We make components for floor-care appliances and have our own production lines and toolroom; we now want a complete product for retailers' own labels.
Please design a lidar robot vacuum and mop with a self-empty station, for hard floors and short rugs in homes.

1. 100,000 sets a year, for the middle of the market. Cost per set matters more than one-off cost. Processes and suppliers are open.
2. The robot passes under furniture with 110 mm clear, and its rigid body can turn round in a gap of 360 mm.
3. The station, lid shut and cord aside, is at most 240 mm wide, 180 mm deep and 300 mm high. With the robot docked, the pair reaches at most 520 mm from the wall.
4. Robot and station together weigh at most 6 kg.
5. Supply is 230 V from a two-pin socket without earth, 700 W at most. EN 60335-2-2 applies.
6. The robot's fan gives 8,000 Pa. One charge lasts 30 minutes at full suction and 150 minutes on the quiet setting.
7. It travels at 0.25 m/s or more, crosses floor strips and rug edges of 8 mm, stops at stairs, and pushes furniture with no more than 5 N before it notices.
8. It carries 250 mL of dust and 130 mL of water.
9. The station empties the dust into our stock 3 L disposable bag, and uses its full volume. The bag's collar is 56 x 52 mm and 2 mm thick, with a 28 mm inlet. Without a bag there must be no suction. With bag or dust bin out, no finger may reach a fan.
10. Users change the bag, wash the bin and take out the brushes to clear hair, all without tools.

---

**What floor, wall and socket ask for**

1. **Loads.** I allow 2.8 kg for the robot, 2.7 kg for the station and 0.2 kg for dust and water. The loaded robot weighs 3.0 x 9.81 = 29.4 N. I size each drive wheel for half of that, 14.7 N, though it normally carries about 8 N. On an 8 mm strip a wheel of 33 mm radius has a lever of √(33² − 25²) = 21.5 mm, so climbing takes 0.32 N m per wheel. For the station I take 13 kPa with the inlet blocked, an estimate to be tested. On the 165 x 138 mm opening under the lid that is 300 N.

2. **A round body, 320 mm across.** A D-shaped body of the same width would reach corners better. But square front corners swing at √(160² + 160²) = 226 mm, and need 452 mm to turn where the brief gives 360.

3. **Dust and water in one box at the rear, with the blower flat above it.** The air rises from the bin through the filter straight into the blower. The stack fits: box top at 47.8 mm, blower from 53 to 70.4, panel at 77.5, lidar turret at 97.

4. **Bag above, suction motor below.** The bag chamber is 174 x 147 mm and the motor's case 97 mm across. Side by side they need 271 mm of width; one behind the other, 244 mm of depth. Both exceed the limits. Stacked, the station is 209 x 161 x 296 mm, lamp and cord grip included.

5. **The robot backs up to the station on the bare floor.** A plate with a port under the robot would make the station deeper, and the robot would have to climb it with its mop on. Instead a nozzle meets the port in the robot's rear, and its 5 mm foam is squeezed by 1.3 mm. Two infrared beams, each cut sharp by a fin, guide two receivers. Sprung contact leaves have 3.4 mm of travel.

**Getting over strips and rugs**

6. **Each wheel hangs on its own gear case,** which swings 28° about the motor's axis. With a 54 mm arm the wheel drops 25 mm. The spring pulls 10.8 N on a 29.6 mm lever: 5.9 N at the wheel, less than its usual load, so the arm stays up on flat floor.

7. **Drives.** Speeds follow from the ratios: 5,400 / 64 = 84 rpm at the wheels, or 0.29 m/s.

| Drive | Needed | Given |
|---|---|---|
| Wheel, each | 0.32 N m on a strip | 3.5 mN m x 64 x 0.7 = 0.16 N m steady, 0.6 peak |
| Roller | 2 N x 0.8 x 20 mm = 0.03 N m | 8 mN m x 7.5 x 0.79 = 0.05 N m |
| Side brush | to be tested | 0.6 mN m x 58.7 x 0.7 = 0.025 N m |
| Lidar | to be tested | 0.6 mN m x 5.6 = 3.4 mN m |

   At stall a wheel train sees 18 mN m x 64 x 0.7 = 0.8 N m. The middle stage is the weakest: 18 mN m x 16 x 0.79 / 12 mm = 19 N on its teeth, or 19 / (3.5 x 0.5 x 0.3) = 36 MPa, to be tested for rare stalls. Nylon gears run on acetal ones, except for one acetal pair in the side brush drive. A 688 ball bearing carries each axle beside its wheel.

8. **The roller unit floats** on four posts, 1.5 mm down and 2.5 mm up. A fixed roller would dig into rugs or miss hollows. A thin rubber lip slides on the box and keeps the air path closed.

9. **Skids on the caster fork and chassis** lift the body onto an edge before the wheels arrive. Four downward sensors look for stairs.

10. **The bumper** moves 3.5 mm against two springs of 0.16 N/mm. They push back with 1.3 N at rest and 2.4 N at the end, and two switches sense the movement.

**Holding suction, and keeping fingers out**

11. **Flaps.** A 1 mm rubber flap closes the dust inlet when the fan stops. A 2 mm flap closes the emptying port against the blower's 8,000 Pa, and the station's suction opens it.

12. **The station's lid lands on rims and bosses,** so the 300 N does not load its hinge. The housing supports three chamber walls from inside; a flange and ribs stiffen the fourth.

13. **No bag, no suction.** The bag's collar presses a switch in series with the motor relay's coil. Guards with slots of 4.5 mm in the station and 4 mm in the robot cover the impellers.

**Power and wiring**

14. **Four 18650 cells** give 14.4 V x 3.2 Ah = 46 Wh. At 5 A the robot draws 72 W and runs 38 minutes.

15. **Harnesses** plug into the main board above the battery. The roller's leads have slack for its float. The lidar head gets power through a coil pair and sends data by light, so no contacts wear.

**Making it at 100,000 a year**

- Injection moulding for nearly all shaped plastic pieces: low cost per piece, with snaps, bosses and ribs included. It asks for even walls (2 mm in the robot, 3 mm in the station's shell), mostly 0.55 to 1° of draft, and slides only where a feature lies across the mould's opening direction.
- ABS for the robot's chassis and shells; flame-retardant ABS for the station's base, housing, chamber and dock panel, and flame-retardant PP for the motor case.
- 30 % glass-filled nylon for gear cases and lidar carriers, which must hold bearings and centres.
- Polycarbonate for the box, whose lid has a bending catch.
- Extruded roller core, blades and guard lip; die-cut foam, flaps and cloth; stamped contacts; coiled springs.
- Bought: motors, blower, pump, bearings, belt, range module, coil pair, sensors, switches, battery, filter, power supply, cord, pins and screws.

**Assembly and service**

1. Build wheel modules, side drive, roller unit and caster; grease the caster's stem.
2. Fit sensors, pump and speaker to the chassis, then caster, drives, wheel covers and springs.
3. Add roller unit, blower deck and main board.
4. Plug in the complete top while it is held above its seat, then screw it on from below.
5. Plug in and fit the bumper, then its strip, battery, roller, guard, side brush, mop and box.
6. Build the station upward: base, dock panel, duct, boards, chamber with motor, housing, filter, bag, lid.
7. Dock the robot; test suction, emptying, water and insulation.

In use, the box unlatches by thumb, the roller swings out once its guard is unsnapped, the side brush pulls off its shaft, and the caster wheel snaps out.

**Check against the brief**

| Need | Verdict |
|---|---|
| 1. Volume, cost | processes suit the volume; not costed, which is to be done before release |
| 2. 110 mm, 360 mm | met: 97 mm, and 2 x (160 + 6) = 332 mm swept about the axle; bristles reach further but bend |
| 3. Station; docked depth | met: 209 x 161 x 296 mm of 240 x 180 x 300; 459 mm of 520, or about 508 with the cord's bend as drawn |
| 4. 6 kg | 5.5 kg by estimate; to be weighed |
| 5. 230 V, 700 W; standard | 680 W + 0.6 A x 19 V = 691 W for motor and charger; the electronics and the power supply's losses come on top, so 700 W is tight and to be measured, and charging must pause during emptying if it is exceeded; two-pin plug as asked; standard, with double insulation, to be tested |
| 6. 8,000 Pa; run time | 8,000 Pa by the blower's rating, to be tested; 38 min at full suction by calculation; 150 min needs an average below 18 W, to be tested |
| 7. Speed | met at 14.4 V: 0.29 m/s of 0.25; with a nearly empty battery to be tested: 12 V and rated torque give 0.24 m/s at most, so the motor must be wound faster if the drag is that high |
| 7. Strips, stairs, push | to be tested, strips only once the brush hub and the mop's edge have ramps; climbing 8 mm needs a grip of 0.86 unless the tyre's lugs hook the edge, and deeper lugs if they slip; push missed at the turret |
| 8. Dust, water | met by inside volume: about 270 and 150 mL; how full of dust the bin can get before suction falls is to be tested, and the last 20 mL of water lie below the tank's valve |
| 9. Bag | fits: collar slot 56.4 mm wide and 2.3 mm deep, inlet 28 mm; a chamber 30 mm lower would hold 233 cm² x 12 cm = 2.8 L at most, so this one gives the bag 233 cm² x 15 cm = 3.5 L less ribs, bag holder and rounded corners; whether the bag takes its 3 L is to be tested: as drawn it has 202 cm² x 14.8 cm = 3.0 L, so the chamber must be widened if it falls short; emptying is to be tested too |
| 9. Interlock, fingers | met: without the collar the relay's coil is dead; slots of at most 4.5 mm stop even a child's test finger of 8.6 mm |
| 10. No tools | met for bag, bin, roller and side brush; a screw in the brush would need a screwdriver, so its hub snaps onto the split end of the shaft: each half bends 0.33 mm at about 30 N/mm, which takes 10 N, and with ramp and friction a hand pulls 2 x 10 N x 0.84 = 17 N; the hold on rugs is to be tested |

One weak spot I don't accept: the turret has no touch switch, so an edge above the laser plane meets its three pillars. Even at steady torque the wheels then push with 2 x 0.16 N m / 33 mm = 9.7 N, so the turret's cap must be sprung and trip a switch below 5 N; its clearances to the turning lidar inside it and the bright ring round it have to be worked out. The model below still lacks this switch, which holds up its release. Nor do I accept that the brush hub and the mop's edge have no ramps: an 8 mm strip can catch on them, so both must get one first.

Weak spots I accept:
- The dock takes up only about 4° of yaw (3.4 mm at 45 mm from the middle).
- The plugs of mains cord and suction motor are alike; swapped, nothing runs, which the last test shows.
- Either lid can be broken if forced past its open stop.

design.py (build123d, millimetres) builds the pieces and their assembly, and ends with product, the parts list, where each made piece names the folder of its shop programs. Its other words: bodies: what moves as one, the first standing still; joins: how the copies of a body hold; joints: a tree, each at 0 in the pose drawn; stops: copies that meet at the end of a range; couples: gears, screws, belts and cables; followers: pushed along until they touch; springs: their two ends; cables: drawn only; order: each copy with the way it comes from, and how far; show: about six seconds of the product at work; bends: pressed aside as the other moves; limbs: a latch, tab or flap that bends as part of its piece; yearly: how many are made in a year; spec: the ratings, loads, sizes and flows of such a product; drives: what moves each axis; tools: tool points with their payload. Part 1 of 5:

FILE: design.py
"""Lidar robot vacuum and mop with its self-empty station. The robot faces -y; its right side is -x."""
from collections import namedtuple
from math import acos, atan2, cos, degrees, dist, hypot, pi, radians, sin, tan

from build123d import *


CUT, KEEP = Mode.SUBTRACT, Mode.INTERSECT
SIDES = {"left": 1, "right": -1}


def polar(radius, angle, centre=(0, 0)):
    return centre[0] + radius * cos(radians(angle)), centre[1] + radius * sin(radians(angle))


def bearing_from_front(radius, angle):
    """A place on the robot, angle degrees from its front toward its left."""
    return polar(radius, angle - 90)


def both(*points):
    return [(side * x, y) for x, y in points for side in SIDES.values()]


# Moulding and fastening
WALL = 2
DRAFT = 1
DEEP_DRAFT = 0.6
SHUT_OFF, LEAST_SHUT_OFF = 4, 3  # lean of an edge along which the mould's halves close on each other
COVE = WALL / 2  # radius of an inside corner
PRESS = 0.04  # interference on a diameter
KNURL = 0.05  # what a knurl adds to a steel shaft or pin
SEAT = 0.09  # interference of a bearing or bush; shoulders keep each one in
PLAY = 0.25  # running clearance on a diameter
GLUE = 0.06  # room for glue on a diameter
ScrewSize = namedtuple("ScrewSize", "d pilot clear boss head head_h")
BIG = ScrewSize(2.9, 2.3, 3.3, 6.2, 5.5, 2.4)  # ISO 7049 ST2.9
SMALL = ScrewSize(2.2, 1.75, 2.5, 4.8, 4.2, 1.8)  # ISO 7049 ST2.2
HOOK_W, HOOK_T, HOOK_LEAN, BARB, BARB_RAMP = 8, 1.5, 0.2, 0.6, 0.45

# Robot, outside
BODY_R = 160
HEIGHT = 97
FLOOR_Z = 10
FLOOR_TOP = FLOOR_Z + WALL
BAND_Z, BAND_TOP = 19, 23
SEAM_Z = 24.5
SIDE_R, LEAN = 158.3, 3.8  # the wall at the seam, and its slope
RIM_R, RIM_Z = 147.5, 76
DECK_Z = 71.5
DECK_TOP = DECK_Z + WALL
NOSE_R = 147.9  # the fixed wall behind the bumper
BUMPER_GAP = 3  # to each side of the cross axis
PANEL_R, PANEL_Z, PANEL_TOP = 143, 75.5, 77.5
PANEL_HOOKS, PANEL_CATCH_Z = (-140, -85, -25, 25, 85, 140), 64
TURRET = (0, -65)
ISLAND_W, ISLAND_TAIL_W, ISLAND_WAIST, ISLAND_TAIL_Y, ISLAND_TOP = 112, 97, (-6, 14), 56, 79.4
CAP_R, CAP_SKIRT_Z, CAP_FOOT_R, CAP_FOOT_TOP = 34, 89.5, 45, 76.5
CAP_PILLARS, PILLAR_ARC, PILLAR_T, CAP_FLARE = (30, 150, 270), 15, 3.4, 0.4
CAP_SCREWS, CAP_SCREW_Z = [polar(41, a) for a in (90, 210, 330)], 75.3
DISC_R, DISC_T = 31, 0.5
RING_R, RING_BORE, RING_Z, RING_TOP, RING_SEAT_R = 39.5, 35, 80.2, 82.2, 36.5
KEYS, KEYS_L, KEYS_W, KEY_PITCH = (-84, -58), 34, 13, 16
KEY_TRAVEL, KEY_PLAY, KEY_FOOT = 0.25, 0.25, DECK_TOP + 0.55  # a key rests on its switch, with play beyond both ends of its stroke
KEY_BOARD_Z, KEY_BOARD_T, KEY_SCREWS, KEY_LEAD, TACT_H = 68.4, 1, [(-14, -13), (14, -13)], (0, -7), 1.5
WINDOW_Z, WINDOW_W, WINDOW_H, WINDOW_BACK, PANE_T = 49, 55, 28, -147, 1.5
WINDOW_BEVEL = 1.2
SIDE_WINDOW = [(-18, 35.5), (-92, 35.5), (-104, 64.5), (-18, 64.5)]  # in y and z, on the right

# Bumper's guides, springs and switches
BUMP_TRAVEL, BAND_BORE = 3.5, 157.8
STRIP_BORE, STRIP_Z = 151.8, 15.4
BUMPER_BOSS_R, BUMPER_BOSSES = 155, (14, 36, 87.5)
BUMPER_LUG_AT, BUMPER_RIBS = 22, (22, 85)
BUMP_SWITCH_AT, BUMP_SWITCH_R, BUMP_SWITCH_SHIFT = 36, 143.6, -2.4
BUMP_SPRING_X, BUMP_SPRING_Y, BUMP_SPRING_Z = 14, -155.1, 28.4
CRADLE_W, CRADLE_TOP, NOSE_WINDOW = 10, 31.6, (33, 33.7, 68)
Coil = namedtuple("Coil", "wire outer coils free fitted")
BUMP_SPRING = Coil(0.4, 6, 8, 22, 18)
SWITCH_T, SWITCH_PITCH, SWITCH_HINGE, SWITCH_LIFT, SWITCH_STROKE = 5.8, 6.5, (-5.4, 5.3), 12.5, 10.5

# Motors and gears
Motor = namedtuple("Motor", "d length shaft shaft_l boss screw pitch")
MOTOR_370 = Motor(24.4, 31, 2, 8.5, 6.4, 2.5, 17)
MOTOR_385 = Motor(27.7, 37.8, 2.3, 12, 10, 2.5, 16)
MOTOR_300 = Motor(24.4, 12.3, 2, 8, 6, 2, 17)
FINE, COARSE = 0.5, 0.8  # modules
PINION_TEETH, WHEEL_TEETH, SIDE_TEETH = 12, 48, 44
ROLLER_TEETH = (12, 45, 13, 26)
SHIFT, BACKLASH = 0.3, 0.14  # in modules
PIN_D = 2
GEAR_GATE = (3.1, 0)  # on a pad beside the hub, clear of the thrust face
CASE_WALL = 1.8
FIRST_GEAR = (3, 6.5, 11)  # from the motor's face: wheel, shoulder, end of the pinion
SECOND_GEAR = (7, 10.5, 17.5)
GEAR_STEP = FIRST_GEAR[2] - SECOND_GEAR[0]
FINE_CENTRES = FINE * (PINION_TEETH + WHEEL_TEETH) / 2
Race = namedtuple("Race", "bore outer width split")
BEARING_688, BEARING_6805 = Race(8, 16, 5, 10.6), Race(25, 37, 7, 28.8)

# Wheel modules
WHEEL_R, WHEEL_W, RIM_D, TREADS = 33, 16, 56, 18
AXLE_Y = 6
ARM_X, ARM_DEPTH = 90, 18
ARM_L = 2 * FINE_CENTRES + COARSE * (PINION_TEETH + WHEEL_TEETH) / 2
PIVOT_Y = AXLE_Y - ARM_L
ARM_NOSE_R, ARM_END_R, COLLAR_D, STUB_D = 14.5, 23, 28, 8
ARM_SCREWS = [(-11.5, 0), (27, 17.5), (27, -17.5)]
WHEEL_FROM = ARM_DEPTH + 3
AXLE_END, AXLE_FLATS, RIM_WEB = 30.6, 6, 31.2
DROP = 28
HORN_L, HORN_T, HORN_EYE, SPRING_X = 34, 3.2, 30.5, 103.5
WELL = [(89, -64.5), (111, -64.5), (111, -35), (128.6, -35), (128.6, 41), (109.2, 41), (109.2, 30.6), (89, 30.6)]
COVER_SCREWS = [(80, -66.5), (138, -10), (99, 39.5)]
COVER_ROOF, COVER_WALL = WHEEL_R + ARM_END_R, 2.2
DROP_SWITCH = (93.2, -33)
WHEEL_SPRING = Coil(0.8, 7, 44, 51, 79)  # 6 N at each wheel, which carries 8 N; 3 N at full drop
HORN_POINT = polar(HORN_EYE, 90 + DROP / 2, (PIVOT_Y, WHEEL_R))
SPRING_Y = HORN_POINT[0] + 2

# Caster
CASTER, CASTER_R, CASTER_W, TRAIL = (0, -125), 10, 10, 5
CASTER_WELL_R, CASTER_SEAT_Z, CASTER_TOP, STEM_D, CASTER_PIN = 18.5, 23.3, 32, 6.4, (3, 14)
CASTER_BARB, CASTER_BARB_W, CASTER_SKID_X, CASTER_SKID_Z, CASTER_SKID_SLOPE = 0.5, 1.6, 3, 3, 33

# Roller unit
ROLLER_R, CORE_R, TUNNEL_R = 20, 11, 21.5
ROLLER_X = (-76.5, 67.5)
TUNNEL_X = (-82, 72)
STRIPS, SLOT_R = 6, 8.2
ROLLER_TILT, ROLLER_CASE_DEPTH = 35, 12.4
ROLLER_IDLER = COARSE * sum(ROLLER_TEETH[:2]) / 2
ROLLER_CENTRES = ROLLER_IDLER + COARSE * sum(ROLLER_TEETH[2:]) / 2
ROLLER_MOTOR = polar(ROLLER_CENTRES, 90 + ROLLER_TILT, (AXLE_Y, ROLLER_R))
ROLLER_CASE_SCREWS = [(19, 15.5), (19, -15.5)]
ROLLER_COVER_SCREWS = [(-11.5, 0), (42, 14.5), (42, -14.5)]
DRIVE_SQUARE, DRIVE_L, DRIVE_GRIP, ROLLER_SWING = 5.5, 5.5, 2.4, 15  # the roller swings down off its short square
SNOUT_W, SNOUT_Z, SNOUT_END = 54, (22, 37), 39
SNOUT_LIP_T, SNOUT_LIP_FLARE, SNOUT_LIP_PRESS = 1, 28, 0.5
FLOAT, SINK, FLOAT_POST_D, FLOAT_SLACK = 2.5, 1.5, 5.6, 1  # the unit's weight, 2 N, lies on the roller
FLOAT_POSTS = [(-55, -23.2), (22, -23.2), (-55, 35.2), (55, 35.2)]
GUARD_Z, GUARD_HOOK_X, GUARD_HALF, GUARD_NOSE, GUARD_NOSE_Z = 5, 38, 27.5, 5, 6.4
SKID_Z, SKID_Y, SKID_X, SHORT_SKID = GUARD_Z - 0.5, (-53, -33, 20, 30), 87.7, (58, -30)  # carry the guard over a sill

# Side brush
BRUSH, BRUSH_R, BRUSH_HUB_R, BRUSH_ARMS, BRUSH_TURN = (-102, -81), 74, 19, (0, 120, 240), 10
TUFT_D, TUFT_HOLE, TUFT_ROOT, TUFT_Z, TUFT_DROOP, BRUSH_ARM_R, BRUSH_Z, BRUSH_TOP = 2.4, 2.5, 22, 6.3, 10, 30, 3, 8.7
SIDE_TURN, SIDE_MOTOR_Z, SIDE_DEPTH = 160, 31, 16
SIDE_CENTRES = 2 * FINE_CENTRES + FINE * (PINION_TEETH + SIDE_TEETH) / 2
SIDE_MOTOR = polar(-SIDE_CENTRES, SIDE_TURN, BRUSH)
SIDE_SCREWS, SIDE_EARS = [(22, 15.5), (38, -14), (-6, -13)], [(6, 19), (26, -20)]
SIDE_SHAFT_D, SIDE_FLATS, SIDE_SHAFT_END, SIDE_BUSH_Z = 5.9, 4.6, 3.4, SIDE_DEPTH - 1
BRUSH_CATCH_Z, BRUSH_BARB, SIDE_SLOT = 5.6, 0.35, 1.6  # the shaft's split end snaps into the brush's hub

# Lidar
LIDAR_Z, RACE_Z, BELT_Z, PLATTER_Z, HOOD_R, HOOD_TOP, LENS_Z, LENS_X = 52, 61, 64, 68, 29, 93.5, 85.6, 11
LIDAR_EARS = [polar(41, a) for a in (20, 160, 240, 300)]
LIDAR_MOTOR_AT, LIDAR_CENTRES, LIDAR_MOTOR_Z = 115, 42, 56
LIDAR_MOTOR = polar(LIDAR_CENTRES, LIDAR_MOTOR_AT)
BELT_D, ROTOR_PITCH_D, PULLEY_PITCH_D, TICKS, TICK_R = 1.5, 45, 8, 15, 21.8
TICK_W, INDEX_W, BARRIER_AT, HEAD_TURN = 4.4, 2, 335, -12
LINK_D, LINK_GAP, LINK_Z, LINK_TOP = 14, 0.5, 59, 73  # a coil pair carries the head's power, and light through their middle its data
HOOD_SCREWS, RANGE_SCREWS = [(26, 0), (-26, 0)], both((14.8, 14.8))

# Chassis fittings
SHELL_POSTS, SHELL_POST_TOP = both((62, -120), (141, 22), (107, 96)), 53
POCKET, POCKET_TOP, BATTERY_SCREWS = (37.8, -102.7, -33.5), 33.5, both((46.5, -70))
BATTERY_PLUG, PLUG_BAY = (5, -27.8), (-29, 14, -21.8)  # the pack is plugged in before it enters its pocket, and its leads fold into the bay
VH_PITCH, VH_H, VH_HOLE, VH_PIN_ROW = 3.96, 16.5, 1.7, 0.55  # JST VH
CELL_D, PACK = 18.6, (74.4, 68)
BOARD_Z, BOARD_T, BOARD_SCREWS = 37.5, 1.6, both((28, -124), (45.5, -41))
BOARD_OUTLINE = [(50, -36), (15, -36), (15, -22), (-5, -22), (-5, -36), (-50, -36), (-50, -72), (-45, -77), (-45, -127), (-40, -132),
                 (40, -132), (45, -127), (45, -77), (50, -72)]
PAD_PITCH = 3.6
Series = namedtuple("Series", "name piece pitch margin width height amps")
PH, XH = Series("PH", "Socket", 2, 1, 4.5, 7, 2), Series("XH", "Power socket", 2.5, 1.2, 5.75, 9.8, 3)  # JST PH and XH, with the plug in
SOCKETS = {  # series, poles, place, turn; only sockets with the same pin-out take the same plug
    "left wheel": (PH, 8, (40, -69), 90), "right wheel": (PH, 8, (-40, -69), 90), "lidar": (PH, 9, (-10, -127), 0),
    "left sensors": (PH, 6, (40, -118), 90), "right sensors": (PH, 6, (-40, -118), 90), "bumper": (PH, 7, (11, -127), 0),
    "rear": (PH, 5, (-34, -40), 0), "blower": (XH, 6, (31, -40), 0), "keys": (PH, 4, (-40, -85), 90),
    "pump": (PH, 3, (40, -84), 90), "roller": (XH, 4, (40, -95.5), 90), "side brush": (XH, 2, (-40, -95), 90), "speaker": (PH, 2, (40, -106), 90)}
FLOOR_RIBS = [((38.8, -54), (87.8, -54)), ((38.8, -33), (87.8, -33)), ((66, -54), (66, -33)), ((130, -24), (144, -24)), ((130, 8), (154, 8)), ((130, 36), (149, 36)),
              ((86, 66), (100, 66)), ((28, -124), (28, -104)), ((28, -124), (19.5, -124)), ((28, -124), (28, -142.5))]  # on each side
CLIFF = [(133, 20), (133, -20), (137, 68), (137, -68)]
CLIFF_EAR, CLIFF_EAR_Z = 7, 17
SPEAKER, SPEAKER_D = (94, -86), 28
CARPET, CARPET_D = (62, -94), 12
PUMP, PUMP_Z, PUMP_EARS = (110, 70), 17, [(10.5, -6), (-10.5, 8)]
PUMP_NOZZLES, PUMP_H = [(-3.6, -11.5), (3.6, -11.5), (0, -4)], 19
OUTLETS, OUTLET_Z, OUTLET_TOP = both((43, 39)), 8, 17
COUPLING_X, COUPLING_Z, COUPLING_D, COUPLING_BARB = 68, 19.6, 5, (7, 9)

# Box, blower deck and mop
BAY_X, BAY_Y, BAY_END, BAY_TOP = 84.5, 44, 127, 49.6
DECK_POSTS = both((96, 52), (96, 108))
BOX_X, BOX_Y, BOX_Z, BOX_TOP, PARTITION_X, BOX_GASKET_T = 84, 44.5, 14.3, 47.8, 31, 2.5
INLET_Z, FLAP_T, DOOR_T = (23.5, 36.5), 1, 2  # the emptying flap bears the blower's full suction
FILTER, FILTER_L, FILTER_W, FILTER_Z, FILTER_LAP = (-24, 82), 80, 48, BOX_TOP - 10, 2.5
BIN_MOUTH, BOX_LID_X, BOX_LID_Y, BOX_SEAT_Z, BIN_GASKET_T = (-72.5, 22, 49.5, 109.8), (-77, 29), (44.8, 114), 44.3, 2
BOX_HINGE, BOX_KNUCKLE_R, BOX_KNUCKLES, BOX_PIN_L, BOX_LUG_END = (-80.5, 46.7), 2.2, (46, 112.5), 12, 28
BOX_TAB_Y, BOX_TAB_W, BOX_TAB_L, BOX_CATCH_Z = 70, 16, 6, 35
BOX_SPRUE, BOX_GATE_W = (32, 95, BOX_HINGE[1] + BOX_KNUCKLE_R), 12  # the sprue's stub ends 0.7 under the deck
CHANNEL_X, CHANNEL_Y = 24, 134
PORT_Z, PORT_W, PORT_H, PORT_FACE, PORT_FRAME_TOP = 26, 38, 17, 155.4, 41.7  # the frame's top also stops the latch
LATCH_Z, LATCH_T, LATCH_W, LATCH_SCREW = 44, 1.7, 12, (0, 122)
FILL, FILL_D, VENT_D, VALVE_D, VALVE_FLANGE = (58, 90), 12, 0.8, 8, 0.8
BLOWER_Z, BLOWER_H, BLOWER_R, BLOWER_EYE, BLOWER_EARS = 53, 15, 31, 30, [polar(37, a) for a in (140, 235, 325)]
BLOWER_AT, BLOWER_EAR_Z = (-20, 88), 59
EYE_RINGS, EYE_GAP, EYE_SPOKE = (5.5, 11), 4, 1.5
CONTACT_X, CONTACT_Z, CONTACT_Y, CONTACT_W, CONTACT_H, CONTACT_T, CONTACT_LEG = 45, 60, 152.2, 10, 9, 0.4, 9
RECEIVER_X, RECEIVER_D = 60, 5  # each receiver runs along the inner edge of one beacon's beam
VENTS, VENT_PITCH = 10, 4.5
MOP_Y, MOP_R, CLOTH_T, MOP_Z, MOP_CATCH_Z, MOP_HOOKS = 47, 145, 3, 4.5, 20.5, both((126, 55), (93, 93))
MOP_TONGUE_X, MOP_TONGUE_Y, MOP_RIM, GUTTER_W, GUTTER_END = 84, 35.4, 1.5, 5, 112
SPOUTS, SPOUT_D, MOP_SPRUE = both((21, 39.4), (63, 39.4), (105, 51)), 1, (0, 95)

# Station, about its own middle
STATION_Y = 217
ST_X, ST_Y, ST_R, ST_WALL, ST_DRAFT = 104, 78, 28, 3, 0.55
ST_STEP = 0.3  # the housing stands out over the base, which leaves its tall walls room to lean in
FOOT_H, FEET = 3, both((82, -32), (82, 58))
RECESS_Y, RECESS_R, RECESS_TOP, ST_SEAM, ST_TOP, ST_HEIGHT = -50, 14, 113, 130, 286, 296
ST_FLOOR = FOOT_H + ST_WALL
OPENING_X, OPENING_Z = 84, (9, 111)
LAMP_Z, LAMP_D = 122, 3
GRILLE_Y, GRILLE_Z, GRILLE_PITCH, GRILLE_ROWS, GRILLE_COLUMNS, GRILLE_D = -5, 34, 6, 13, 10, 2.8
DOCK_Y, DOCK_SCREWS, DOCK_TAB_Z = -45.7, both((75, -38.5)), 8.4
BEACON_WINDOW = [(32, 66), (79, 66), (79, 100), (37, 100)]
BEACON_Y, BEACON_Z, BEACON_SCREWS, BEACON_LEAD, LAMP_LEAD = -28.5, 83, both((24, 83)), (-9, -2), (9, 7)
BEAM_EDGE, BEAM_W, BEAM_Z, FIN_T, BEACON_PANE_T = RECEIVER_X - 1, 17, (69, 97), 1.4, 1
LEAF_W, LEAF_T, LEAF_Y, LEAF_SCREW_Z, LEAF_FOOT, LEAF_BEND, LEAF_FREE = 8, 0.2, -56.6, 40, 9, 27, 13  # 3.4 of travel at 1.2 N
LEAF_STOP_Y, NOZZLE_Y, PORT_RIM, PORT_GASKET_T = -63.3, -57.9, 3, 5
LID_X, LID_Y, LID_Z, LID_R = (-92, 102.7), 76.7, 287.6, (30, 27)
HINGE_X, HINGE_Z, KNUCKLE_R, KNUCKLE_W, HINGE_PIN = 99.6, 289.4, 3.1, 6, (3, 24)
LID_LUG, LID_LUG_PLAY, LID_LANDING = (32.8, 42.8), 0.2, (-50, 70, 74.4, 76)
TRIM_TOP, TRIM_GAP, TRIM_SCREWS, TRIM_SCREW_Z = 293.5, 2.5, [(-97.4, -44), (-97.4, 44)], 284.1

# Station, inside
ST_POSTS, ST_POST_TOP = [(86, -11), (-58, 58), (-58, 14), (-14, 59)], 116
CHAMBER_X, CHAMBER_Y, CHAMBER_R, CHAMBER_Z, CHAMBER_WALL = (-75, 98.6), 73.4, (12, 40), 127, 2.5
CHAMBER_TOP = ST_TOP - ST_WALL
CHAMBER_RIM, RIM_GASKET_T = CHAMBER_TOP - 1.35, 2
CHAMBER_SCREWS = [(89.6, 64.2), (89.6, -64.2), (-81, 50), (-81, -52)]
MOUTH = (-73.4, 92, 69)  # the opening under the lid
SPIGOT_FROM, SPIGOT_T, SPIGOT_H, CHAMBER_FLANGE_X = -55, 1.5, 4.5, -89  # hold the chamber's rim against 13 kPa
CHAMBER_RIBS_Y, WALL_RIBS_X, BAG_RIB_H = (-46, 4, 34), (-35, 0, 35), 5
LINER_Z, LID_T, GASKET_T = 287.8, 2.2, 2.5
MAGNETS, MAGNET_Z, MAGNET_D, MAGNET_T = [(-84.2, -22), (-84.2, 22)], 287, 6, 2  # 8 N, against 2.4 N from the lid's gasket
BAG_PORT_Y, BAG_PORT_Z, BAG_PORT_D, COLLAR_W, COLLAR_H = -22, 255, 28, 56, 52
BAG_SWITCH_Y, BAG_LEAD_Y, BAG_LEAD_D = -31.9, -42, 2.4  # below the inlet's middle
DUCT_Y, DUCT_WALL, DUCT_Z, DUCT_X, DUCT_MOUTH_X = (-38, -6), 2, (13.5, 41), (-99.5, -79), -77.6
DUCT_SCREWS, DUCT_TAB_Z = [(-36, -1), (-82, -1)], 13.9
FAN, FAN_R, FAN_Z, FAN_TOP, FAN_BODY_R, FAN_FOOT_Z, FAN_FOOT_R = (42, 26), 43, 90, 115, 30, 40, 12
DISH_Z, DISH_R, MOTOR_FILTER_T, GUARD_RINGS, GUARD_GAP = 121, 36, 5, (7, 13, 19, 25), 4.5
SHELL_Z, SHELL_TOP, SHELL_BORE, SHELL_EARS = 34.5, 119, 46.3, [polar(52.6, a) for a in (45, 175, 295)]
EXHAUST_W, EXHAUST_Z, EXHAUST_X, EXHAUST_WALL, EXHAUST_FILTER_T, FAN_LEAD = 52, (35.5, 85.5), (20, 56.5), 1.6, 10, (-17, 17)
SUPPLY, CONTROL, ST_BOARD_Z = (56, 26), (-14, 28), 13
ST_BOARD = (64, 42)
ST_BOARD_HOLES = [(x, y) for x in (-28, 28) for y in (-17, 17)]
MAINS_SOCKETS = {"cord": (4, 15), "fan": (17.5, 15)}  # JST VH
CONTROL_SOCKETS = {"supply": (XH, 2, (8, -17), 0), "charge": (PH, 3, (-3, -17), 0), "beacon": (PH, 4, (-16, -17), 0), "bag": (PH, 2, (-20.3, 12.5), 90),
                   "feed": (XH, 3, (23, 4), 0)}  # the supply's mains: low enough for the motor shell above it, and it takes no other plug
CORD_X, CORD_Z, CORD_D, CORD_SEAT_Y, CORD_PANEL = 20, 20, 6, 76.1, 2.2


def skin_r(z, inset=0):
    return SIDE_R - (z - SEAM_Z) * tan(radians(LEAN)) - inset


# Sketches
def rect(x0, x1, y0, y1, r=0):
    return poly([(x0, y0), (x1, y0), (x1, y1), (x0, y1)], r)


def poly(points, r=0):
    """A polygon whose corners are rounded by r, or by one radius each."""
    area = sum(a[0] * b[1] - a[1] * b[0] for a, b in zip(points, [*points[1:], points[0]]))
    with BuildSketch(mode=Mode.PRIVATE) as sketch:
        Polygon(*(points if area > 0 else points[::-1]), align=None)
        for point, radius in zip(points, r if isinstance(r, (tuple, list)) else [r] * len(points)):
            if radius:
                fillet(sketch.vertices().sort_by_distance((*point, 0))[0], radius)
    return sketch.sketch


def discs(points, d):
    with BuildSketch(mode=Mode.PRIVATE) as sketch:
        with Locations(*points):
            Circle(d / 2)
    return sketch.sketch


def disc(r, centre=(0, 0)):
    return discs([centre], 2 * r)


def lozenge(a, b, ra, rb):
    """Two circles and the tangents between them."""
    way, lean = degrees(atan2(b[1] - a[1], b[0] - a[0])), degrees(acos((ra - rb) / dist(a, b)))
    with BuildSketch(mode=Mode.PRIVATE) as sketch:
        with BuildLine():
            ThreePointArc(polar(ra, way + lean, a), polar(ra, way + 180, a), polar(ra, way - lean, a))
            Line(polar(ra, way - lean, a), polar(rb, way - lean, b))
            ThreePointArc(polar(rb, way - lean, b), polar(rb, way, b), polar(rb, way + lean, b))
            Line(polar(rb, way + lean, b), polar(ra, way + lean, a))
        make_face()
    return sketch.sketch


def grown(outline, by):
    """The outline moved outward, its corners kept."""
    return Sketch([Face(face.outer_wire().offset_2d(by, kind=Kind.INTERSECTION)) for face in outline.faces()])


def flipped(outline):
    return outline.mirror(Plane.YZ).faces()


def paired(outline):
    """An outline of the left side, and its mirror image."""
    return Sketch([*outline.faces(), *flipped(outline)])


def round_the_rim(outline, angles):
    """Copies of an outline that is drawn at the robot's front."""
    return Sketch([face.rotate(Axis.Z, angle) for angle in angles for face in outline.faces()])


def two_flats(d, across):
    return disc(d / 2) & rect(-d, d, -across / 2, across / 2)


def teeth(count, module, pinion):
    """Involute teeth, 20 degrees. A pinion has a tooth toward +x, a wheel a gap toward -x."""
    shift, pitch_r, pressure = SHIFT if pinion else -SHIFT, module * count / 2, radians(20)
    base_r, tip_r, root_r = pitch_r * cos(pressure), pitch_r + module * (1 + shift), pitch_r - module * (1.25 - shift)
    half = (pi / 2 + 2 * shift * tan(pressure) - BACKLASH / 2) / count + tan(pressure) - pressure
    start = max(base_r, root_r)
    flank = [(r, degrees(half - tan(acos(base_r / r)) + acos(base_r / r))) for r in (start, (start + tip_r) / 2, tip_r)]
    step, edges = 360 / count, []
    for k in range(count):
        at = k * step + (0 if pinion else 180 + step / 2)
        rising, falling = [polar(r, at - a) for r, a in flank], [polar(r, at + a) for r, a in flank[::-1]]
        gap = [falling[-1], *([polar(root_r, at + flank[0][1]), polar(root_r, at + step - flank[0][1])] if root_r < base_r else []),
               polar(start, at + step - flank[0][1])]
        edges += [Edge.make_three_point_arc(*rising), Edge.make_line(rising[-1], falling[0]), Edge.make_three_point_arc(*falling),
                  *[Edge.make_line(a, b) for a, b in zip(gap, gap[1:])]]
    return Sketch([Face(Wire(edges))])


# Features; each one narrows from z0 toward z1, which gives it its draft
def prism(outline, z0, z1, draft=DRAFT, on=Plane.XY):
    solids = []
    for face in outline.faces():
        solid = Solid.extrude(face.translate((0, 0, z0)), (0, 0, z1 - z0))
        if draft:
            walls = [f for f in solid.faces() if abs(f.normal_at().Z) < 0.5]
            solid = solid.draft(walls, Plane((0, 0, z0), z_dir=(0, 0, z1 - z0)), draft)
        solids.append(solid.moved(on.location))
    return solids


def slab(outline, z0, z1, draft=DRAFT, mode=Mode.ADD, on=Plane.XY):
    add(prism(outline, z0, z1, draft if abs(z1 - z0) > 2.6 or draft > DRAFT else 0, on), mode=mode)


def slab_x(outline, x0, x1, draft=DRAFT, mode=Mode.ADD):
    """The outline is drawn in y and z."""
    slab(outline, x0, x1, draft, mode, Plane.YZ)


def slab_y(outline, y0, y1, draft=DRAFT, mode=Mode.ADD):
    """The outline is drawn in x and z."""
    slab(outline, -y0, -y1, draft, mode, Plane.XZ)


def hollow(outline, mouth, floor, r=COVE, draft=DRAFT, on=Plane.XY):
    """A pocket whose walls are rounded into its floor."""
    for room in prism(outline, mouth, floor, draft):
        add(room.fillet(r, room.faces().sort_by(Axis.Z, reverse=floor > mouth)[0].edges()).moved(on.location), mode=CUT)


def sharp(part, inside=True):
    """The edges of a piece's inside corners, or of its outside ones."""
    def is_corner(edge, a, b):
        point = edge.position_at(0.4)
        across = a.normal_at(point) - b.normal_at(point)
        return across.length > 0.5 and part.is_inside(point + across * 0.05) == inside

    sides = {}
    for face in part.faces():
        for edge in face.edges():
            sides.setdefault(edge, []).append(face)
    return ShapeList(edge for edge, faces in sides.items() if len(faces) == 2 and is_corner(edge, *faces))


def turned(profile, mode=Mode.ADD, centre=(0, 0), r=0):
    """A profile of radii and heights, revolved; r rounds its corners."""
    revolve(poly(profile, r).face().moved(Pos(*centre) * Plane.XZ.location), Axis((*centre, 0), (0, 0, 1)), mode=mode)


def skin(inset=0, z0=0, z1=90):
    """The cone of the robot's wall."""
    return Solid.make_cone(skin_r(z0, inset), skin_r(z1, inset), z1 - z0, Plane((0, 0, z0), x_dir=(1, 0, 0)))


def holes(points, d, z0, z1):
    slab(discs(points, d), z0, z1, 0, CUT)


def pilots(points, mouth, bottom, size=BIG):
    slab(discs(points, size.pilot), mouth, bottom, DEEP_DRAFT, CUT)


def bosses(points, root, tip, size=BIG):
    """Screw bosses, cored from the tip down to the wall, but no deeper than 8 pilot diameters."""
    height, way = abs(tip - root), 1 if tip > root else -1
    slab(discs(points, round(size.boss + 2 * height * tan(radians(DEEP_DRAFT)), 1)), root, tip, DEEP_DRAFT)
    pilots(points, tip, tip - way * min(height + 0.5, 8 * size.pilot), size)


def hook(root, catch, taper=SHUT_OFF):
    """A snap hook along z whose barb reaches from y = 0 toward -y; its back is a ramp, so that a hand pulls it off."""
    way = 1 if catch > root else -1
    side = poly([(HOOK_LEAN, root), (HOOK_LEAN + HOOK_T, root), (HOOK_T - 0.4, catch + 2.6 * way), (0.3, catch + 2.6 * way),
                 (-BARB, catch + (BARB_RAMP + 0.4) * way), (-BARB, catch + BARB_RAMP * way), (0, catch)])
    return prism(side, -HOOK_W, HOOK_W, 0, Plane.YZ)[0] & prism(rect(-HOOK_W / 2, HOOK_W / 2, -3, 3), root, catch + 3 * way, taper)[0]


def hooks_on_plate(places, underside, catch):
    """Hooks that stand on a plate, each with a window under its barb."""
    window = rect(-HOOK_W / 2, HOOK_W / 2, -BARB - 1, HOOK_LEAN)
    slab(Sketch() + [place * window for place in places], underside, underside + WALL, 0, CUT)
    add([place * hook(underside + WALL, catch) for place in places])


def frame(origin, x_dir=(1, 0, 0), z_dir=(0, 0, 1)):
    return Plane(origin, x_dir=x_dir, z_dir=z_dir).location


def spot(place, x=0, y=0, z=0):
    return tuple(round(v, 3) for v in (place * Pos(x, y, z)).position)


def plan(place, points):
    return [spot(place, x, y)[:2] for x, y in points]


def switch_place(x, y, z, along, facing):
    """A microswitch that lies on z, its lever's free end toward along."""
    up = 1 if along[0] * facing[1] - along[1] * facing[0] > 0 else -1
    return frame((x, y, z if up > 0 else z + SWITCH_T), (*along, 0), (0, 0, up))


def bump_switch_place(side):
    facing, along = bearing_from_front(1, BUMP_SWITCH_AT), polar(1, BUMP_SWITCH_AT)
    x, y = (BUMP_SWITCH_R * f + BUMP_SWITCH_SHIFT * a for f, a in zip(facing, along))
    return switch_place(side * x, y, SEAM_Z, (side * along[0], along[1]), (side * facing[0], facing[1]))


SWITCH_PINS = both((SWITCH_PITCH / 2, 0))


def round_and_diamond_pin():
    """The pins of a microswitch; the diamond takes up the scatter of their distance."""
    round_pin, diamond = disc((PIN_D + PRESS) / 2), poly([(0.75, 0), (0, 1.3), (-0.75, 0), (0, -1.3)])
    return Pos(*SWITCH_PINS[0]) * round_pin + Pos(*SWITCH_PINS[1]) * (round_pin & diamond)


SIDE_CASE = frame((*SIDE_MOTOR, SIDE_MOTOR_Z), (*polar(1, SIDE_TURN), 0), (0, 0, -1))
ROLLER_CASE = frame((TUNNEL_X[1], *ROLLER_MOTOR), (0, *polar(1, ROLLER_TILT - 90)), (1, 0, 0))
CLIFF_PLACES = [Rot(0, 0, angle) * Pos(0, -radius) for radius, angle in CLIFF]
CLIFF_SCREWS = [spot(place, 0, CLIFF_EAR)[:2] for place in CLIFF_PLACES]
PUMP_SCREWS = plan(Pos(*PUMP), PUMP_EARS)
BUMPER_SCREWS = both(*[bearing_from_front(BUMPER_BOSS_R, angle) for angle in BUMPER_BOSSES])
PANEL_HOOK_PLACES = [Rot(0, 0, angle) * Pos(0, -PANEL_R - HOOK_LEAN) for angle in PANEL_HOOKS]
GUARD_HOOKS = [Pos(x, AXLE_Y) * Rot(0, 0, turn) * Pos(0, TUNNEL_R + 3.8) for x in (-GUARD_HOOK_X, GUARD_HOOK_X) for turn in (0, 180)]
MOP_HOOK_PLACES = [Pos(x, y) * Rot(0, 0, 90 if x > 0 else -90) for x, y in MOP_HOOKS]


# The robot's body
HULL = [(0, FLOOR_Z), (146, FLOOR_Z), (158.4, 17), (159.9, BAND_Z), (BODY_R, BAND_TOP), (SIDE_R + 0.2, SEAM_Z), (0, SEAM_Z)]
BUMPER_FACE = [(BODY_R, BAND_Z), (BODY_R - 0.1, BAND_TOP + 0.3), (skin_r(25), 25), (skin_r(74), 74), (153, RIM_Z), (148, RIM_Z), (RIM_R, 75.5)]
BUMPER_BACK = [(RIM_R, 74), (151.6, 74), (skin_r(72.5, WALL), 72.5), (skin_r(BAND_TOP + PLAY, WALL), BAND_TOP + PLAY), (BAND_BORE - 0.05, BAND_TOP + PLAY),
               (BAND_BORE + 0.2, BAND_Z)]


def pocket_outline(by=0):
    """The battery's pocket and the bay of its plug."""
    (x, y0, y1), (left, right, end) = POCKET, PLUG_BAY
    return poly([(-x - by, y0 - by), (x + by, y0 - by), (x + by, y1 + by), (right + by, y1 + by), (right + by, end + by), (left - by, end + by),
                 (left - by, y1 + by), (-x - by, y1 + by)], 1 + max(by, 0))


def battery_ears(by=0):
    x, y = BATTERY_SCREWS[0]
    return rect(-x - 4.5 - by, x + 4.5 + by, y - 6.5 - by, y + 6.5 + by, 1 + max(by, 0))


def plug_window():
    return Pos(*BATTERY_PLUG) * rect(-6.6, 6.6, -4.9, 4.9)


def bay_flare():
    """The mouth of the box's bay opens out across the rubbing band."""
    return prism(rect(-BAY_X, BAY_X, BAY_END + 2, 170), BAND_Z - 1.5, SEAM_Z, -SHUT_OFF)[0]


def make_chassis():
    well, bay_wall = poly(WELL, COVE), 2.5
    switch_pins = [p for side in SIDES.values() for p in plan(bump_switch_place(side), SWITCH_PINS)]
    end_x, end_y = bearing_from_front(BUMPER_BOSS_R, BUMPER_BOSSES[-1])
    spring_end = BUMP_SPRING_Y + BUMP_SPRING.fitted
    with BuildPart() as chassis:
        # The rear half carries the rubbing band; the front half stands back behind the bumper
        turned(HULL)
        slab(rect(-200, 200, BUMPER_GAP, 200), SEAM_Z, 0, mode=KEEP)
        turned([(0, FLOOR_Z), (144.5, FLOOR_Z), (NOSE_R - 0.2, 13), (NOSE_R, BAND_TOP), (NOSE_R, SEAM_Z), (0, SEAM_Z)])
        with BuildPart(mode=CUT):
            turned([(0, FLOOR_TOP), (145.4, FLOOR_TOP), (156.9, 18.6), (157.2, 30), (0, 30)], r=(0, 0, 2 * COVE, 0, 0))
            slab(rect(-200, 200, BUMPER_GAP + WALL, 200), 30, 0, mode=KEEP)
            turned([(0, FLOOR_TOP), (143.6, FLOOR_TOP), (145.7, 14), (146, 30), (0, 30)])
        # Lugs that guide and stop the bumper
        stop_r = BAND_BORE - BUMP_TRAVEL * cos(radians(BUMPER_LUG_AT))
        front_lugs = round_the_rim(rect(-5, 5, -BODY_R, 1 - NOSE_R) & disc(stop_r), (-BUMPER_LUG_AT, BUMPER_LUG_AT))
        side_lug = (rect(140, BODY_R, -19, end_y - SMALL.boss / 2 - 0.05) + rect(140, end_x - SMALL.boss / 2 - 0.3, -12, BUMPER_GAP + 1)) & disc(157)
        slab(Sketch([*front_lugs.faces(), *paired(side_lug - disc(NOSE_R - 1)).faces()]), BAND_TOP, BAND_Z + PLAY)
        # Battery pocket, wheel wells and the bay of the box, all rounded into the floor
        slab(pocket_outline(WALL), FLOOR_TOP, POCKET_TOP + WALL)
        slab(paired(grown(poly(WELL), 2.4) + rect(112, 116, PIVOT_Y - 8, PIVOT_Y + 8) - well), FLOOR_TOP, WHEEL_R, DEEP_DRAFT)
        slab(paired(well), FLOOR_Z, FLOOR_TOP, 0, CUT)
        slab(rect(-BAY_X - bay_wall, BAY_X + bay_wall, BAY_Y - bay_wall, BAY_END) - rect(-BAY_X, BAY_X, BAY_Y, BODY_R), FLOOR_TOP, BAY_TOP, DEEP_DRAFT)
        fillet(sharp(chassis.part).filter_by(lambda edge: edge.center().length < RIM_R - 7), COVE)
        # Ears of the battery's cover, and the caster's well
        slab(battery_ears(WALL), FLOOR_TOP, FLOOR_TOP + WALL)
        slab(disc(CASTER_WELL_R + WALL, CASTER), FLOOR_TOP, CASTER_SEAT_Z + WALL)
        slab(rect(-9, 9, -146.4, -143), FLOOR_TOP, SEAM_Z)
        slab(rect(-7, 7, POCKET[1] - 5, POCKET[1] - 1), FLOOR_TOP, CASTER_SEAT_Z + WALL)
        slab(disc(5.5, CASTER), CASTER_SEAT_Z + WALL, CASTER_TOP)
        # Cradles of the bumper springs, each with a rib for the coils to lie on
        coil_r = BUMP_SPRING.outer / 2
        cradle = rect(-CRADLE_W / 2, CRADLE_W / 2, -150, spring_end + WALL) - rect(-coil_r - 0.2, coil_r + 0.2, -150, spring_end - 0.2)
        slab(paired(Pos(BUMP_SPRING_X, 0) * cradle & disc(146.5)), FLOOR_TOP, CRADLE_TOP, DEEP_DRAFT)
        slab(paired(Pos(BUMP_SPRING_X, 0) * rect(-0.7, 0.7, -150, spring_end + 1) & disc(146.5)), FLOOR_TOP, BUMP_SPRING_Z - coil_r - 0.1, DEEP_DRAFT)
        # Skids beside the roller, and two short ones ahead of it; the sprue enters at the heel of one
        with BuildPart():
            (x, heel), toe = SHORT_SKID, SKID_Y[0] - 1
            short = rect(x - 0.9, x + 0.9, toe, heel) + disc(2.1, SHORT_SKID)
            slab(paired(short + rect(SKID_X - 1, SKID_X + 1, toe, SKID_Y[-1] + 1)), FLOOR_Z, 0)
            slab_x(poly(list(zip(SKID_Y, (FLOOR_Z, SKID_Z, SKID_Z, FLOOR_Z)))), -BODY_R, BODY_R, 0, KEEP)
        # Posts and bosses
        slab(discs(SHELL_POSTS, 11), FLOOR_TOP, SHELL_POST_TOP, DEEP_DRAFT)
        slab(discs(FLOAT_POSTS, 8.2), FLOOR_TOP, ROLLER_R - SINK)
        slab(discs(FLOAT_POSTS, FLOAT_POST_D), ROLLER_R - SINK, ROLLER_R + WALL + FLOAT, DEEP_DRAFT)
        pilots(FLOAT_POSTS, ROLLER_R + WALL + FLOAT, FLOOR_TOP)
        bosses(both(*COVER_SCREWS), FLOOR_TOP, WHEEL_R)
        bosses(DECK_POSTS, FLOOR_TOP, BAY_TOP)
        bosses(BOARD_SCREWS, FLOOR_TOP, BOARD_Z)
        bosses(CLIFF_SCREWS, FLOOR_TOP, CLIFF_EAR_Z, SMALL)
        bosses(PUMP_SCREWS, FLOOR_TOP, PUMP_Z, SMALL)
        slab(discs(plan(SIDE_CASE, SIDE_EARS), 5.4), FLOOR_TOP, SIDE_MOTOR_Z - SIDE_DEPTH)
        pilots(plan(SIDE_CASE, SIDE_EARS), SIDE_MOTOR_Z - SIDE_DEPTH, FLOOR_Z - 1, SMALL)
        slab(discs(BATTERY_SCREWS, BIG.boss), FLOOR_TOP + WALL, 22)
        slab((Sketch() + [lozenge((x, y), (x * 1.05, y * 1.05), 1.9, 1.9) for x, y in switch_pins]) & disc(146.5), FLOOR_TOP, SEAM_Z)
        slab(discs(switch_pins, PIN_D + PRESS), SEAM_Z, SEAM_Z + 2.6)
        slab(Sketch() + [place * rect(-5, 5, -2.1, -0.1) for place in MOP_HOOK_PLACES], FLOOR_TOP, MOP_CATCH_Z, DEEP_DRAFT)
        slab(discs(OUTLETS, 3.6), FLOOR_TOP, OUTLET_TOP)
        slab(discs(OUTLETS, 3.3), FLOOR_Z, OUTLET_Z)  # drip into the mop plate's gutter
        slab(disc(SPEAKER_D / 2 + 1.7, SPEAKER) - disc(SPEAKER_D / 2 + 0.1, SPEAKER), FLOOR_TOP, FLOOR_TOP + 2.5)
        slab(disc(CARPET_D / 2 + 1.6, CARPET), FLOOR_TOP, FLOOR_TOP + 2.5)
        # Ribs of the floor
        ribs = [lozenge(a, b, 0.65, 0.65) for a, b in FLOOR_RIBS]
        slab(Sketch() + [*ribs, *[rib.mirror(Plane.YZ) for rib in ribs]], FLOOR_TOP, FLOOR_TOP + 4.5)
        # Hollows from below
        hollow(pocket_outline(), FLOOR_Z, POCKET_TOP, COVE / 2)
        slab(battery_ears(), FLOOR_Z, FLOOR_TOP, mode=CUT)
        pilots(BATTERY_SCREWS, FLOOR_TOP, 20.5)
        hollow(disc(CASTER_WELL_R, CASTER), FLOOR_Z, CASTER_SEAT_Z)
        slab(disc((STEM_D + PLAY) / 2 + 0.1, CASTER), CASTER_SEAT_Z, CASTER_TOP, DEEP_DRAFT, CUT)
        slab(discs(SHELL_POSTS, 7.6), FLOOR_Z, SHELL_POST_TOP - WALL, DEEP_DRAFT, CUT)
        holes(SHELL_POSTS, BIG.clear, SHELL_POST_TOP - WALL, SHELL_POST_TOP)
        slab(discs(DECK_POSTS, 3.8), FLOOR_Z, BAY_TOP - 21, DEEP_DRAFT, CUT)
        slab(disc(CARPET_D / 2 + 0.1, CARPET), FLOOR_TOP + 2.5, FLOOR_Z, DEEP_DRAFT, CUT)
        slab(plug_window(), POCKET_TOP, POCKET_TOP + WALL, 0, CUT)
        slab(discs(OUTLETS, 1.7), OUTLET_Z, OUTLET_TOP, DEEP_DRAFT, CUT)
        # Openings in the floor
        mouth = rect(TUNNEL_X[0] - 4.2, TUNNEL_X[1] + 14.3, AXLE_Y - TUNNEL_R - 2.8, AXLE_Y + TUNNEL_R + 2.8)
        hook_ways = [place * rect(-5, 5, -2, 3.3) for place in GUARD_HOOKS]
        slab(mouth + hook_ways, FLOOR_Z, FLOOR_TOP + COVE, 0, CUT)
        for opening in (disc(7.5, BRUSH), *[place * rect(-6.2, 6.2, -2.2, 2.2) for place in CLIFF_PLACES],
                        *[place * rect(-4.5, 4.5, -0.1, 2.6) for place in MOP_HOOK_PLACES]):
            slab(opening, FLOOR_Z, FLOOR_TOP, 0, CUT)
        holes([SPEAKER, *[polar(r, a, SPEAKER) for r, step in ((5, 60), (9.6, 30)) for a in range(0, 360, step)]], 2.8, FLOOR_Z, FLOOR_TOP)
        # Saddles of the wheel arms, and notches in the bay's walls
        for side in SIDES.values():
            slab_x(disc((COLLAR_D + PLAY) / 2, (PIVOT_Y, WHEEL_R)), side * 86, side * 90, 0, CUT)
            slab_x(disc((STUB_D + PLAY) / 2, (PIVOT_Y, WHEEL_R)), side * 110, side * 117, 0, CUT)
        slab(rect(-SNOUT_W / 2 - 6, SNOUT_W / 2 + 6, 40, BAY_Y + 2), BAY_TOP, 15, mode=CUT)
        slab(rect(-BOX_GATE_W / 2 - 2, BOX_GATE_W / 2 + 2, BAY_Y - 0.6, BAY_Y + 2), 15, FLOOR_TOP + COVE / 2, 0, CUT)  # room for the gate of the box's floor
        slab(rect(COUPLING_X - COUPLING_D / 2 - 0.05, COUPLING_X + COUPLING_D / 2 + 0.05, 40, BAY_Y + 1), COUPLING_Z - COUPLING_D / 2 - 0.05, BAY_TOP, -DRAFT, CUT)
        gate = rect(-BAY_X, BAY_X, 118, 170)
        slab(gate, FLOOR_TOP, 30, -DEEP_DRAFT, CUT)
        slab(gate - disc(RIM_R), FLOOR_Z, FLOOR_TOP, 0, CUT)
        add(bay_flare(), mode=CUT)
    return chassis.part


def nose_notches():
    """What is cut out of the wall behind the bumper, and how high; the first roofs the bumper springs, the last keeps the bumper switches on their pins."""
    cradles = paired(Pos(BUMP_SPRING_X, 0) * rect(-CRADLE_W / 2 - 0.3, CRADLE_W / 2 + 0.3, -152, -138))
    return [(cradles, CRADLE_TOP + 0.1), (round_the_rim(rect(-13, 13, -152, -140), [-70]), 60),
            (round_the_rim(rect(-10, 10, -152, -140), (1 - BUMP_SWITCH_AT, BUMP_SWITCH_AT - 1)), SEAM_Z + SWITCH_T + 0.1)]


def nose_window():
    """Takes the front window's tray, and lets two fingers through to the bumper's plug; in x and z."""
    half, z0, z1 = NOSE_WINDOW
    return rect(-half, half, z0, z1, 2)


def contact_bridge(by=0):
    """The bar between a charging contact's legs, which takes the push of the station's leaf."""
    return rect(CONTACT_X - CONTACT_W / 2 - by, CONTACT_X + CONTACT_W / 2 + by, CONTACT_Z - 1.1, CONTACT_Z + 1.1)


def rear_openings():
    """Exhaust slots, and holes for the charging contacts and docking receivers, in x and z."""
    slots = [Pos((k - (VENTS - 1) / 2) * VENT_PITCH, 62) * rect(-1.1, 1.1, -6, 6, 1) for k in range(VENTS)]
    contact = rect(CONTACT_X - CONTACT_W / 2 - 0.1, CONTACT_X + CONTACT_W / 2 + 0.1, CONTACT_Z - CONTACT_H / 2 - 0.1, CONTACT_Z + CONTACT_H / 2 + 0.1)
    return Sketch([*[s.face() for s in slots], *paired(contact - contact_bridge(1)).faces(), *discs(both((RECEIVER_X, CONTACT_Z)), RECEIVER_D + GLUE).faces()])


def shell_outside():
    with BuildPart(mode=Mode.PRIVATE) as outside:
        turned([(0, SEAM_Z), (NOSE_R, SEAM_Z), (NOSE_R - 0.8, DECK_TOP), (0, DECK_TOP)])
        slab(rect(-NOSE_R - 4, NOSE_R + 4, BUMPER_GAP, 10), SEAM_Z, DECK_TOP, DEEP_DRAFT)  # the step behind the bumper's ends
        fillet(sharp(outside.part), COVE)
        with BuildPart():
            turned([(0, SEAM_Z), (SIDE_R, SEAM_Z), *BUMPER_FACE[3:], (RIM_R - 0.1, DECK_TOP), (0, DECK_TOP)])
            slab(rect(-200, 200, BUMPER_GAP, 200), SEAM_Z, 80, DEEP_DRAFT, KEEP)
    return outside.part

def make_upper_shell():
    key_screws = plan(Pos(*KEYS), KEY_SCREWS)
    with BuildPart() as shell:
        add(shell_outside())
        slab(disc(2.2), DECK_TOP, RIM_Z, 3)  # stub of the sprue
        slab_y(paired(contact_bridge()), 144, CONTACT_Y - CONTACT_T, DEEP_DRAFT)
        with BuildPart(mode=CUT) as room:
            turned([(0, SEAM_Z), (SIDE_R - WALL, SEAM_Z), (skin_r(73, WALL), 73), (152.2, 74), (149.7, 74), (149.4, DECK_Z), (0, DECK_Z)])
            slab(rect(-200, 200, BUMPER_GAP + WALL, 200), SEAM_Z, 80, DEEP_DRAFT, KEEP)
            fillet(room.edges().filter_by(GeomType.HYPERBOLA).sort_by(SortBy.LENGTH)[-2:], COVE)
            turned([(0, SEAM_Z), (NOSE_R - WALL, SEAM_Z), (NOSE_R - WALL - 0.8, DECK_Z), (0, DECK_Z)], r=(0, 0, COVE, 0))
        bosses(SHELL_POSTS, DECK_Z, SHELL_POST_TOP)
        bosses(plan(Pos(*TURRET), LIDAR_EARS), DECK_Z, LIDAR_Z + WALL)
        slab(discs(plan(Pos(*TURRET), CAP_SCREWS), SMALL.boss), DECK_Z, DECK_Z - 4.5)
        pilots(plan(Pos(*TURRET), CAP_SCREWS), DECK_TOP, DECK_Z - 3.5, SMALL)
        slab(discs(key_screws, SMALL.boss), DECK_Z, KEY_BOARD_Z + KEY_BOARD_T)
        slab(discs(key_screws, SMALL.boss), DECK_TOP, PANEL_Z)
        pilots(key_screws, KEY_BOARD_Z + KEY_BOARD_T, PANEL_Z, SMALL)
        keeper = Pos(*DROP_SWITCH) * rect(-3.7, 3.7, -1.8, -0.2)  # keeps a drop switch on its pins
        slab(paired(keeper), DECK_Z, COVER_ROOF + WALL + SWITCH_T + 0.1)
        # Catches and slots for the top panel's hooks
        slab(round_the_rim(rect(-5.5, 5.5, -146, -PANEL_R - 0.3), PANEL_HOOKS), DECK_Z, PANEL_CATCH_Z, DEEP_DRAFT)
        slab(round_the_rim(rect(-4.5, 4.5, -PANEL_R - 0.3, -PANEL_R + 3), PANEL_HOOKS), DECK_Z, DECK_TOP, 0, CUT)
        holes([TURRET], 2 * HOOD_R + 4, DECK_Z, DECK_TOP)
        holes(plan(Pos(*KEYS), both((KEY_PITCH / 2, 0))), 3 + PLAY, DECK_Z, DECK_TOP)
        slab(rect(-BAY_X - 0.3, BAY_X + 0.3, 100, 170), SEAM_Z, BAY_TOP, DEEP_DRAFT, CUT)
        for notch, top in nose_notches():
            slab(notch, top, SEAM_Z, -SHUT_OFF, CUT)
        slab_y(rear_openings(), 170, 132, 0, CUT)
        slab_y(nose_window(), -152, -138, 0, CUT)
    return shell.part


def island_outline(by=0):
    nose, tail, (y0, y1) = ISLAND_W / 2 + by, ISLAND_TAIL_W / 2 + by, ISLAND_WAIST
    with BuildSketch(mode=Mode.PRIVATE) as sketch:
        with BuildLine():
            ThreePointArc((-nose, TURRET[1]), (0, TURRET[1] - nose), (nose, TURRET[1]))
            Polyline((nose, TURRET[1]), (nose, y0), (tail, y1), (tail, ISLAND_TAIL_Y))
            ThreePointArc((tail, ISLAND_TAIL_Y), (0, ISLAND_TAIL_Y + tail), (-tail, ISLAND_TAIL_Y))
            Polyline((-tail, ISLAND_TAIL_Y), (-tail, y1), (-nose, y0), (-nose, TURRET[1]))
        make_face()
        fillet(sketch.vertices().filter_by_position(Axis.Y, y0 - 1, y1 + 1), 25)
    return sketch.sketch


def pill(by=0):
    return lozenge(*both(((KEYS_L - KEYS_W) / 2, 0)), KEYS_W / 2 + by, KEYS_W / 2 + by)


def make_top_panel():
    with BuildPart() as panel:
        turned([(0, PANEL_Z), (PANEL_R - 1.7, PANEL_Z), (PANEL_R - 1.6, DECK_TOP), (PANEL_R, DECK_TOP), (PANEL_R, PANEL_TOP - 1.2),
                (PANEL_R - 2.2, PANEL_TOP), (0, PANEL_TOP)])
        slab(disc(126) - disc(124.8), PANEL_Z, DECK_TOP)
        slab(island_outline(5) - island_outline(3.8), PANEL_Z, DECK_TOP)
        with Locations(*PANEL_HOOK_PLACES):
            add(hook(DECK_TOP + 0.5, PANEL_CATCH_Z - 0.05))
        slab(island_outline(0.2), DECK_TOP, PANEL_TOP, 0, CUT)
        slab(Pos(*KEYS) * pill(0.2), DECK_TOP, PANEL_TOP, 0, CUT)
    return panel.part


def make_turret_island():
    under = ISLAND_TOP - 1.8
    with BuildPart() as island:
        slab(island_outline(), DECK_TOP, ISLAND_TOP - 1.2)
        slab(island_outline(-0.1), ISLAND_TOP - 1.2, ISLAND_TOP, 55)
        slab(island_outline(2.5), DECK_TOP, PANEL_Z)  # flange under the top panel
        turned([(0, ISLAND_TOP), (47, ISLAND_TOP), (41, RING_Z), (0, RING_Z)], centre=TURRET)
        hollow(island_outline(-2.4), DECK_TOP, under)
        holes([TURRET], 2 * RING_SEAT_R + 0.1, under, RING_Z)
    return island.part


def make_bright_ring():
    with BuildPart() as ring:
        with BuildSketch(Plane.XZ) as section:
            Polygon((RING_BORE, ISLAND_TOP - 1.6), (RING_SEAT_R, ISLAND_TOP - 1.6), (RING_SEAT_R, RING_Z), (RING_R, RING_Z),
                    (RING_R - 0.3, RING_TOP), (RING_BORE + 0.15, RING_TOP), align=None)
            fillet(section.vertices().group_by(Axis.Y)[-1], 1.3)
        revolve(axis=Axis.Z)
    return ring.part


def cap_windows():
    """The openings between the cap's pillars, which run on down through its foot."""
    pillars = [poly([(0, 0), polar(40, a - PILLAR_ARC / 2), polar(40, a + PILLAR_ARC / 2)]) for a in CAP_PILLARS]
    skirt_r = CAP_R + CAP_FLARE * (HEIGHT - 1.6 - CAP_SKIRT_Z) / (HEIGHT - 1.6 - CAP_FOOT_TOP)
    return prism(disc(skirt_r) - disc(CAP_R / 2) - pillars, CAP_SKIRT_Z, DECK_TOP, -LEAST_SHUT_OFF)


def make_turret_cap():
    bore = CAP_R - PILLAR_T
    with BuildPart() as cap:
        turned([(0, HEIGHT - 2.4), (bore - 1, HEIGHT - 2.4), (bore, HEIGHT - 3.4), (bore + CAP_FLARE, DECK_TOP), (CAP_FOOT_R, DECK_TOP),
                (CAP_FOOT_R, CAP_FOOT_TOP), (CAP_R + CAP_FLARE, CAP_FOOT_TOP), (CAP_R, HEIGHT - 1.6), (CAP_R - 1.8, HEIGHT), (DISC_R + 0.1, HEIGHT),
                (DISC_R + 0.1, HEIGHT - DISC_T), (0, HEIGHT - DISC_T)])
        add(cap_windows(), mode=CUT)
        holes(CAP_SCREWS, SMALL.clear, DECK_TOP, CAP_SCREW_Z)
        holes(CAP_SCREWS, SMALL.head + 0.4, CAP_SCREW_Z, CAP_FOOT_TOP)
    return cap.part


def make_cap_disc():
    with BuildPart() as plate:
        with BuildSketch():
            Circle(DISC_R)
        extrude(amount=DISC_T)
    return plate.part


def make_key():
    """One half of the pill, about the pill's middle."""
    half, flange = rect(0.1, KEYS_L, -KEYS_W, KEYS_W), PANEL_Z - KEY_PLAY
    with BuildPart() as key:
        slab(pill(1.4) & half, KEY_FOOT, flange)
        slab(pill() & half, flange, PANEL_TOP + 0.2)
        slab(grown(pill() & half, -1.5), KEY_FOOT, PANEL_TOP - 1.4, mode=CUT)
        slab(disc(1.5, (KEY_PITCH / 2, 0)), PANEL_TOP - 1.4, KEY_BOARD_Z + KEY_BOARD_T + TACT_H, DEEP_DRAFT)
    return key.part


def front_opening():
    return rect(-WINDOW_W / 2 - 1.6, WINDOW_W / 2 + 1.6, WINDOW_Z - WINDOW_H / 2 - 1.6, WINDOW_Z + WINDOW_H / 2 + 1.6, 7)


def make_bumper():
    with BuildPart() as bumper:
        slab(discs(BUMPER_SCREWS, SMALL.boss + 1.1), 75, BAND_Z, 0.55)
        slab(round_the_rim(rect(-1.1, 1.1, -BODY_R, -152.3), [s * a for a in BUMPER_RIBS for s in SIDES.values()]), 75, BAND_TOP + PLAY, 0.55)
        turned([(0, BAND_Z), (159, BAND_Z), (159, BAND_TOP), (skin_r(SEAM_Z, 1), SEAM_Z), (skin_r(74, 1), 74), (153, 75), (0, 75)], KEEP)
        turned([*BUMPER_FACE, *BUMPER_BACK])
        slab(round_the_rim(rect(-1.9, 1.9, -159, -156.5), [s * a for a in BUMPER_BOSSES for s in SIDES.values()]), BAND_TOP + PLAY, BAND_Z)
        slab(rect(-200, 200, -200, -BUMPER_GAP), BAND_Z, 80, DEEP_DRAFT, KEEP)
        pilots(BUMPER_SCREWS, BAND_Z, BAND_Z + 6, SMALL)
        # The two windows, each with a bevel
        slab_y(front_opening(), -BODY_R - 0.5, -151, 20, CUT)
        with BuildPart(mode=CUT):
            slab_x(grown(poly(SIDE_WINDOW, 4.5), -0.6), -BODY_R, -105, DEEP_DRAFT)
            add(skin(WALL + 1), mode=CUT)
        wall = bumper.faces().sort_by(SortBy.AREA)[-1]
        chamfer([edge for rim in wall.inner_wires() for edge in rim.edges()], WINDOW_BEVEL)
    return bumper.part


def make_bumper_strip():
    with BuildPart() as strip:
        turned([(STRIP_BORE, BAND_Z), (BODY_R - 0.2, BAND_Z), (BODY_R - 0.25, BAND_Z - 1.2), (158.2, STRIP_Z), (STRIP_BORE + 0.1, STRIP_Z)])
        slab(rect(-200, 200, -200, -BUMPER_GAP), BAND_Z, 0, mode=KEEP)
        holes(BUMPER_SCREWS, SMALL.clear, STRIP_Z, BAND_Z)
        holes(BUMPER_SCREWS, SMALL.head + 0.3, STRIP_Z, STRIP_Z + 1.9)
    return strip.part
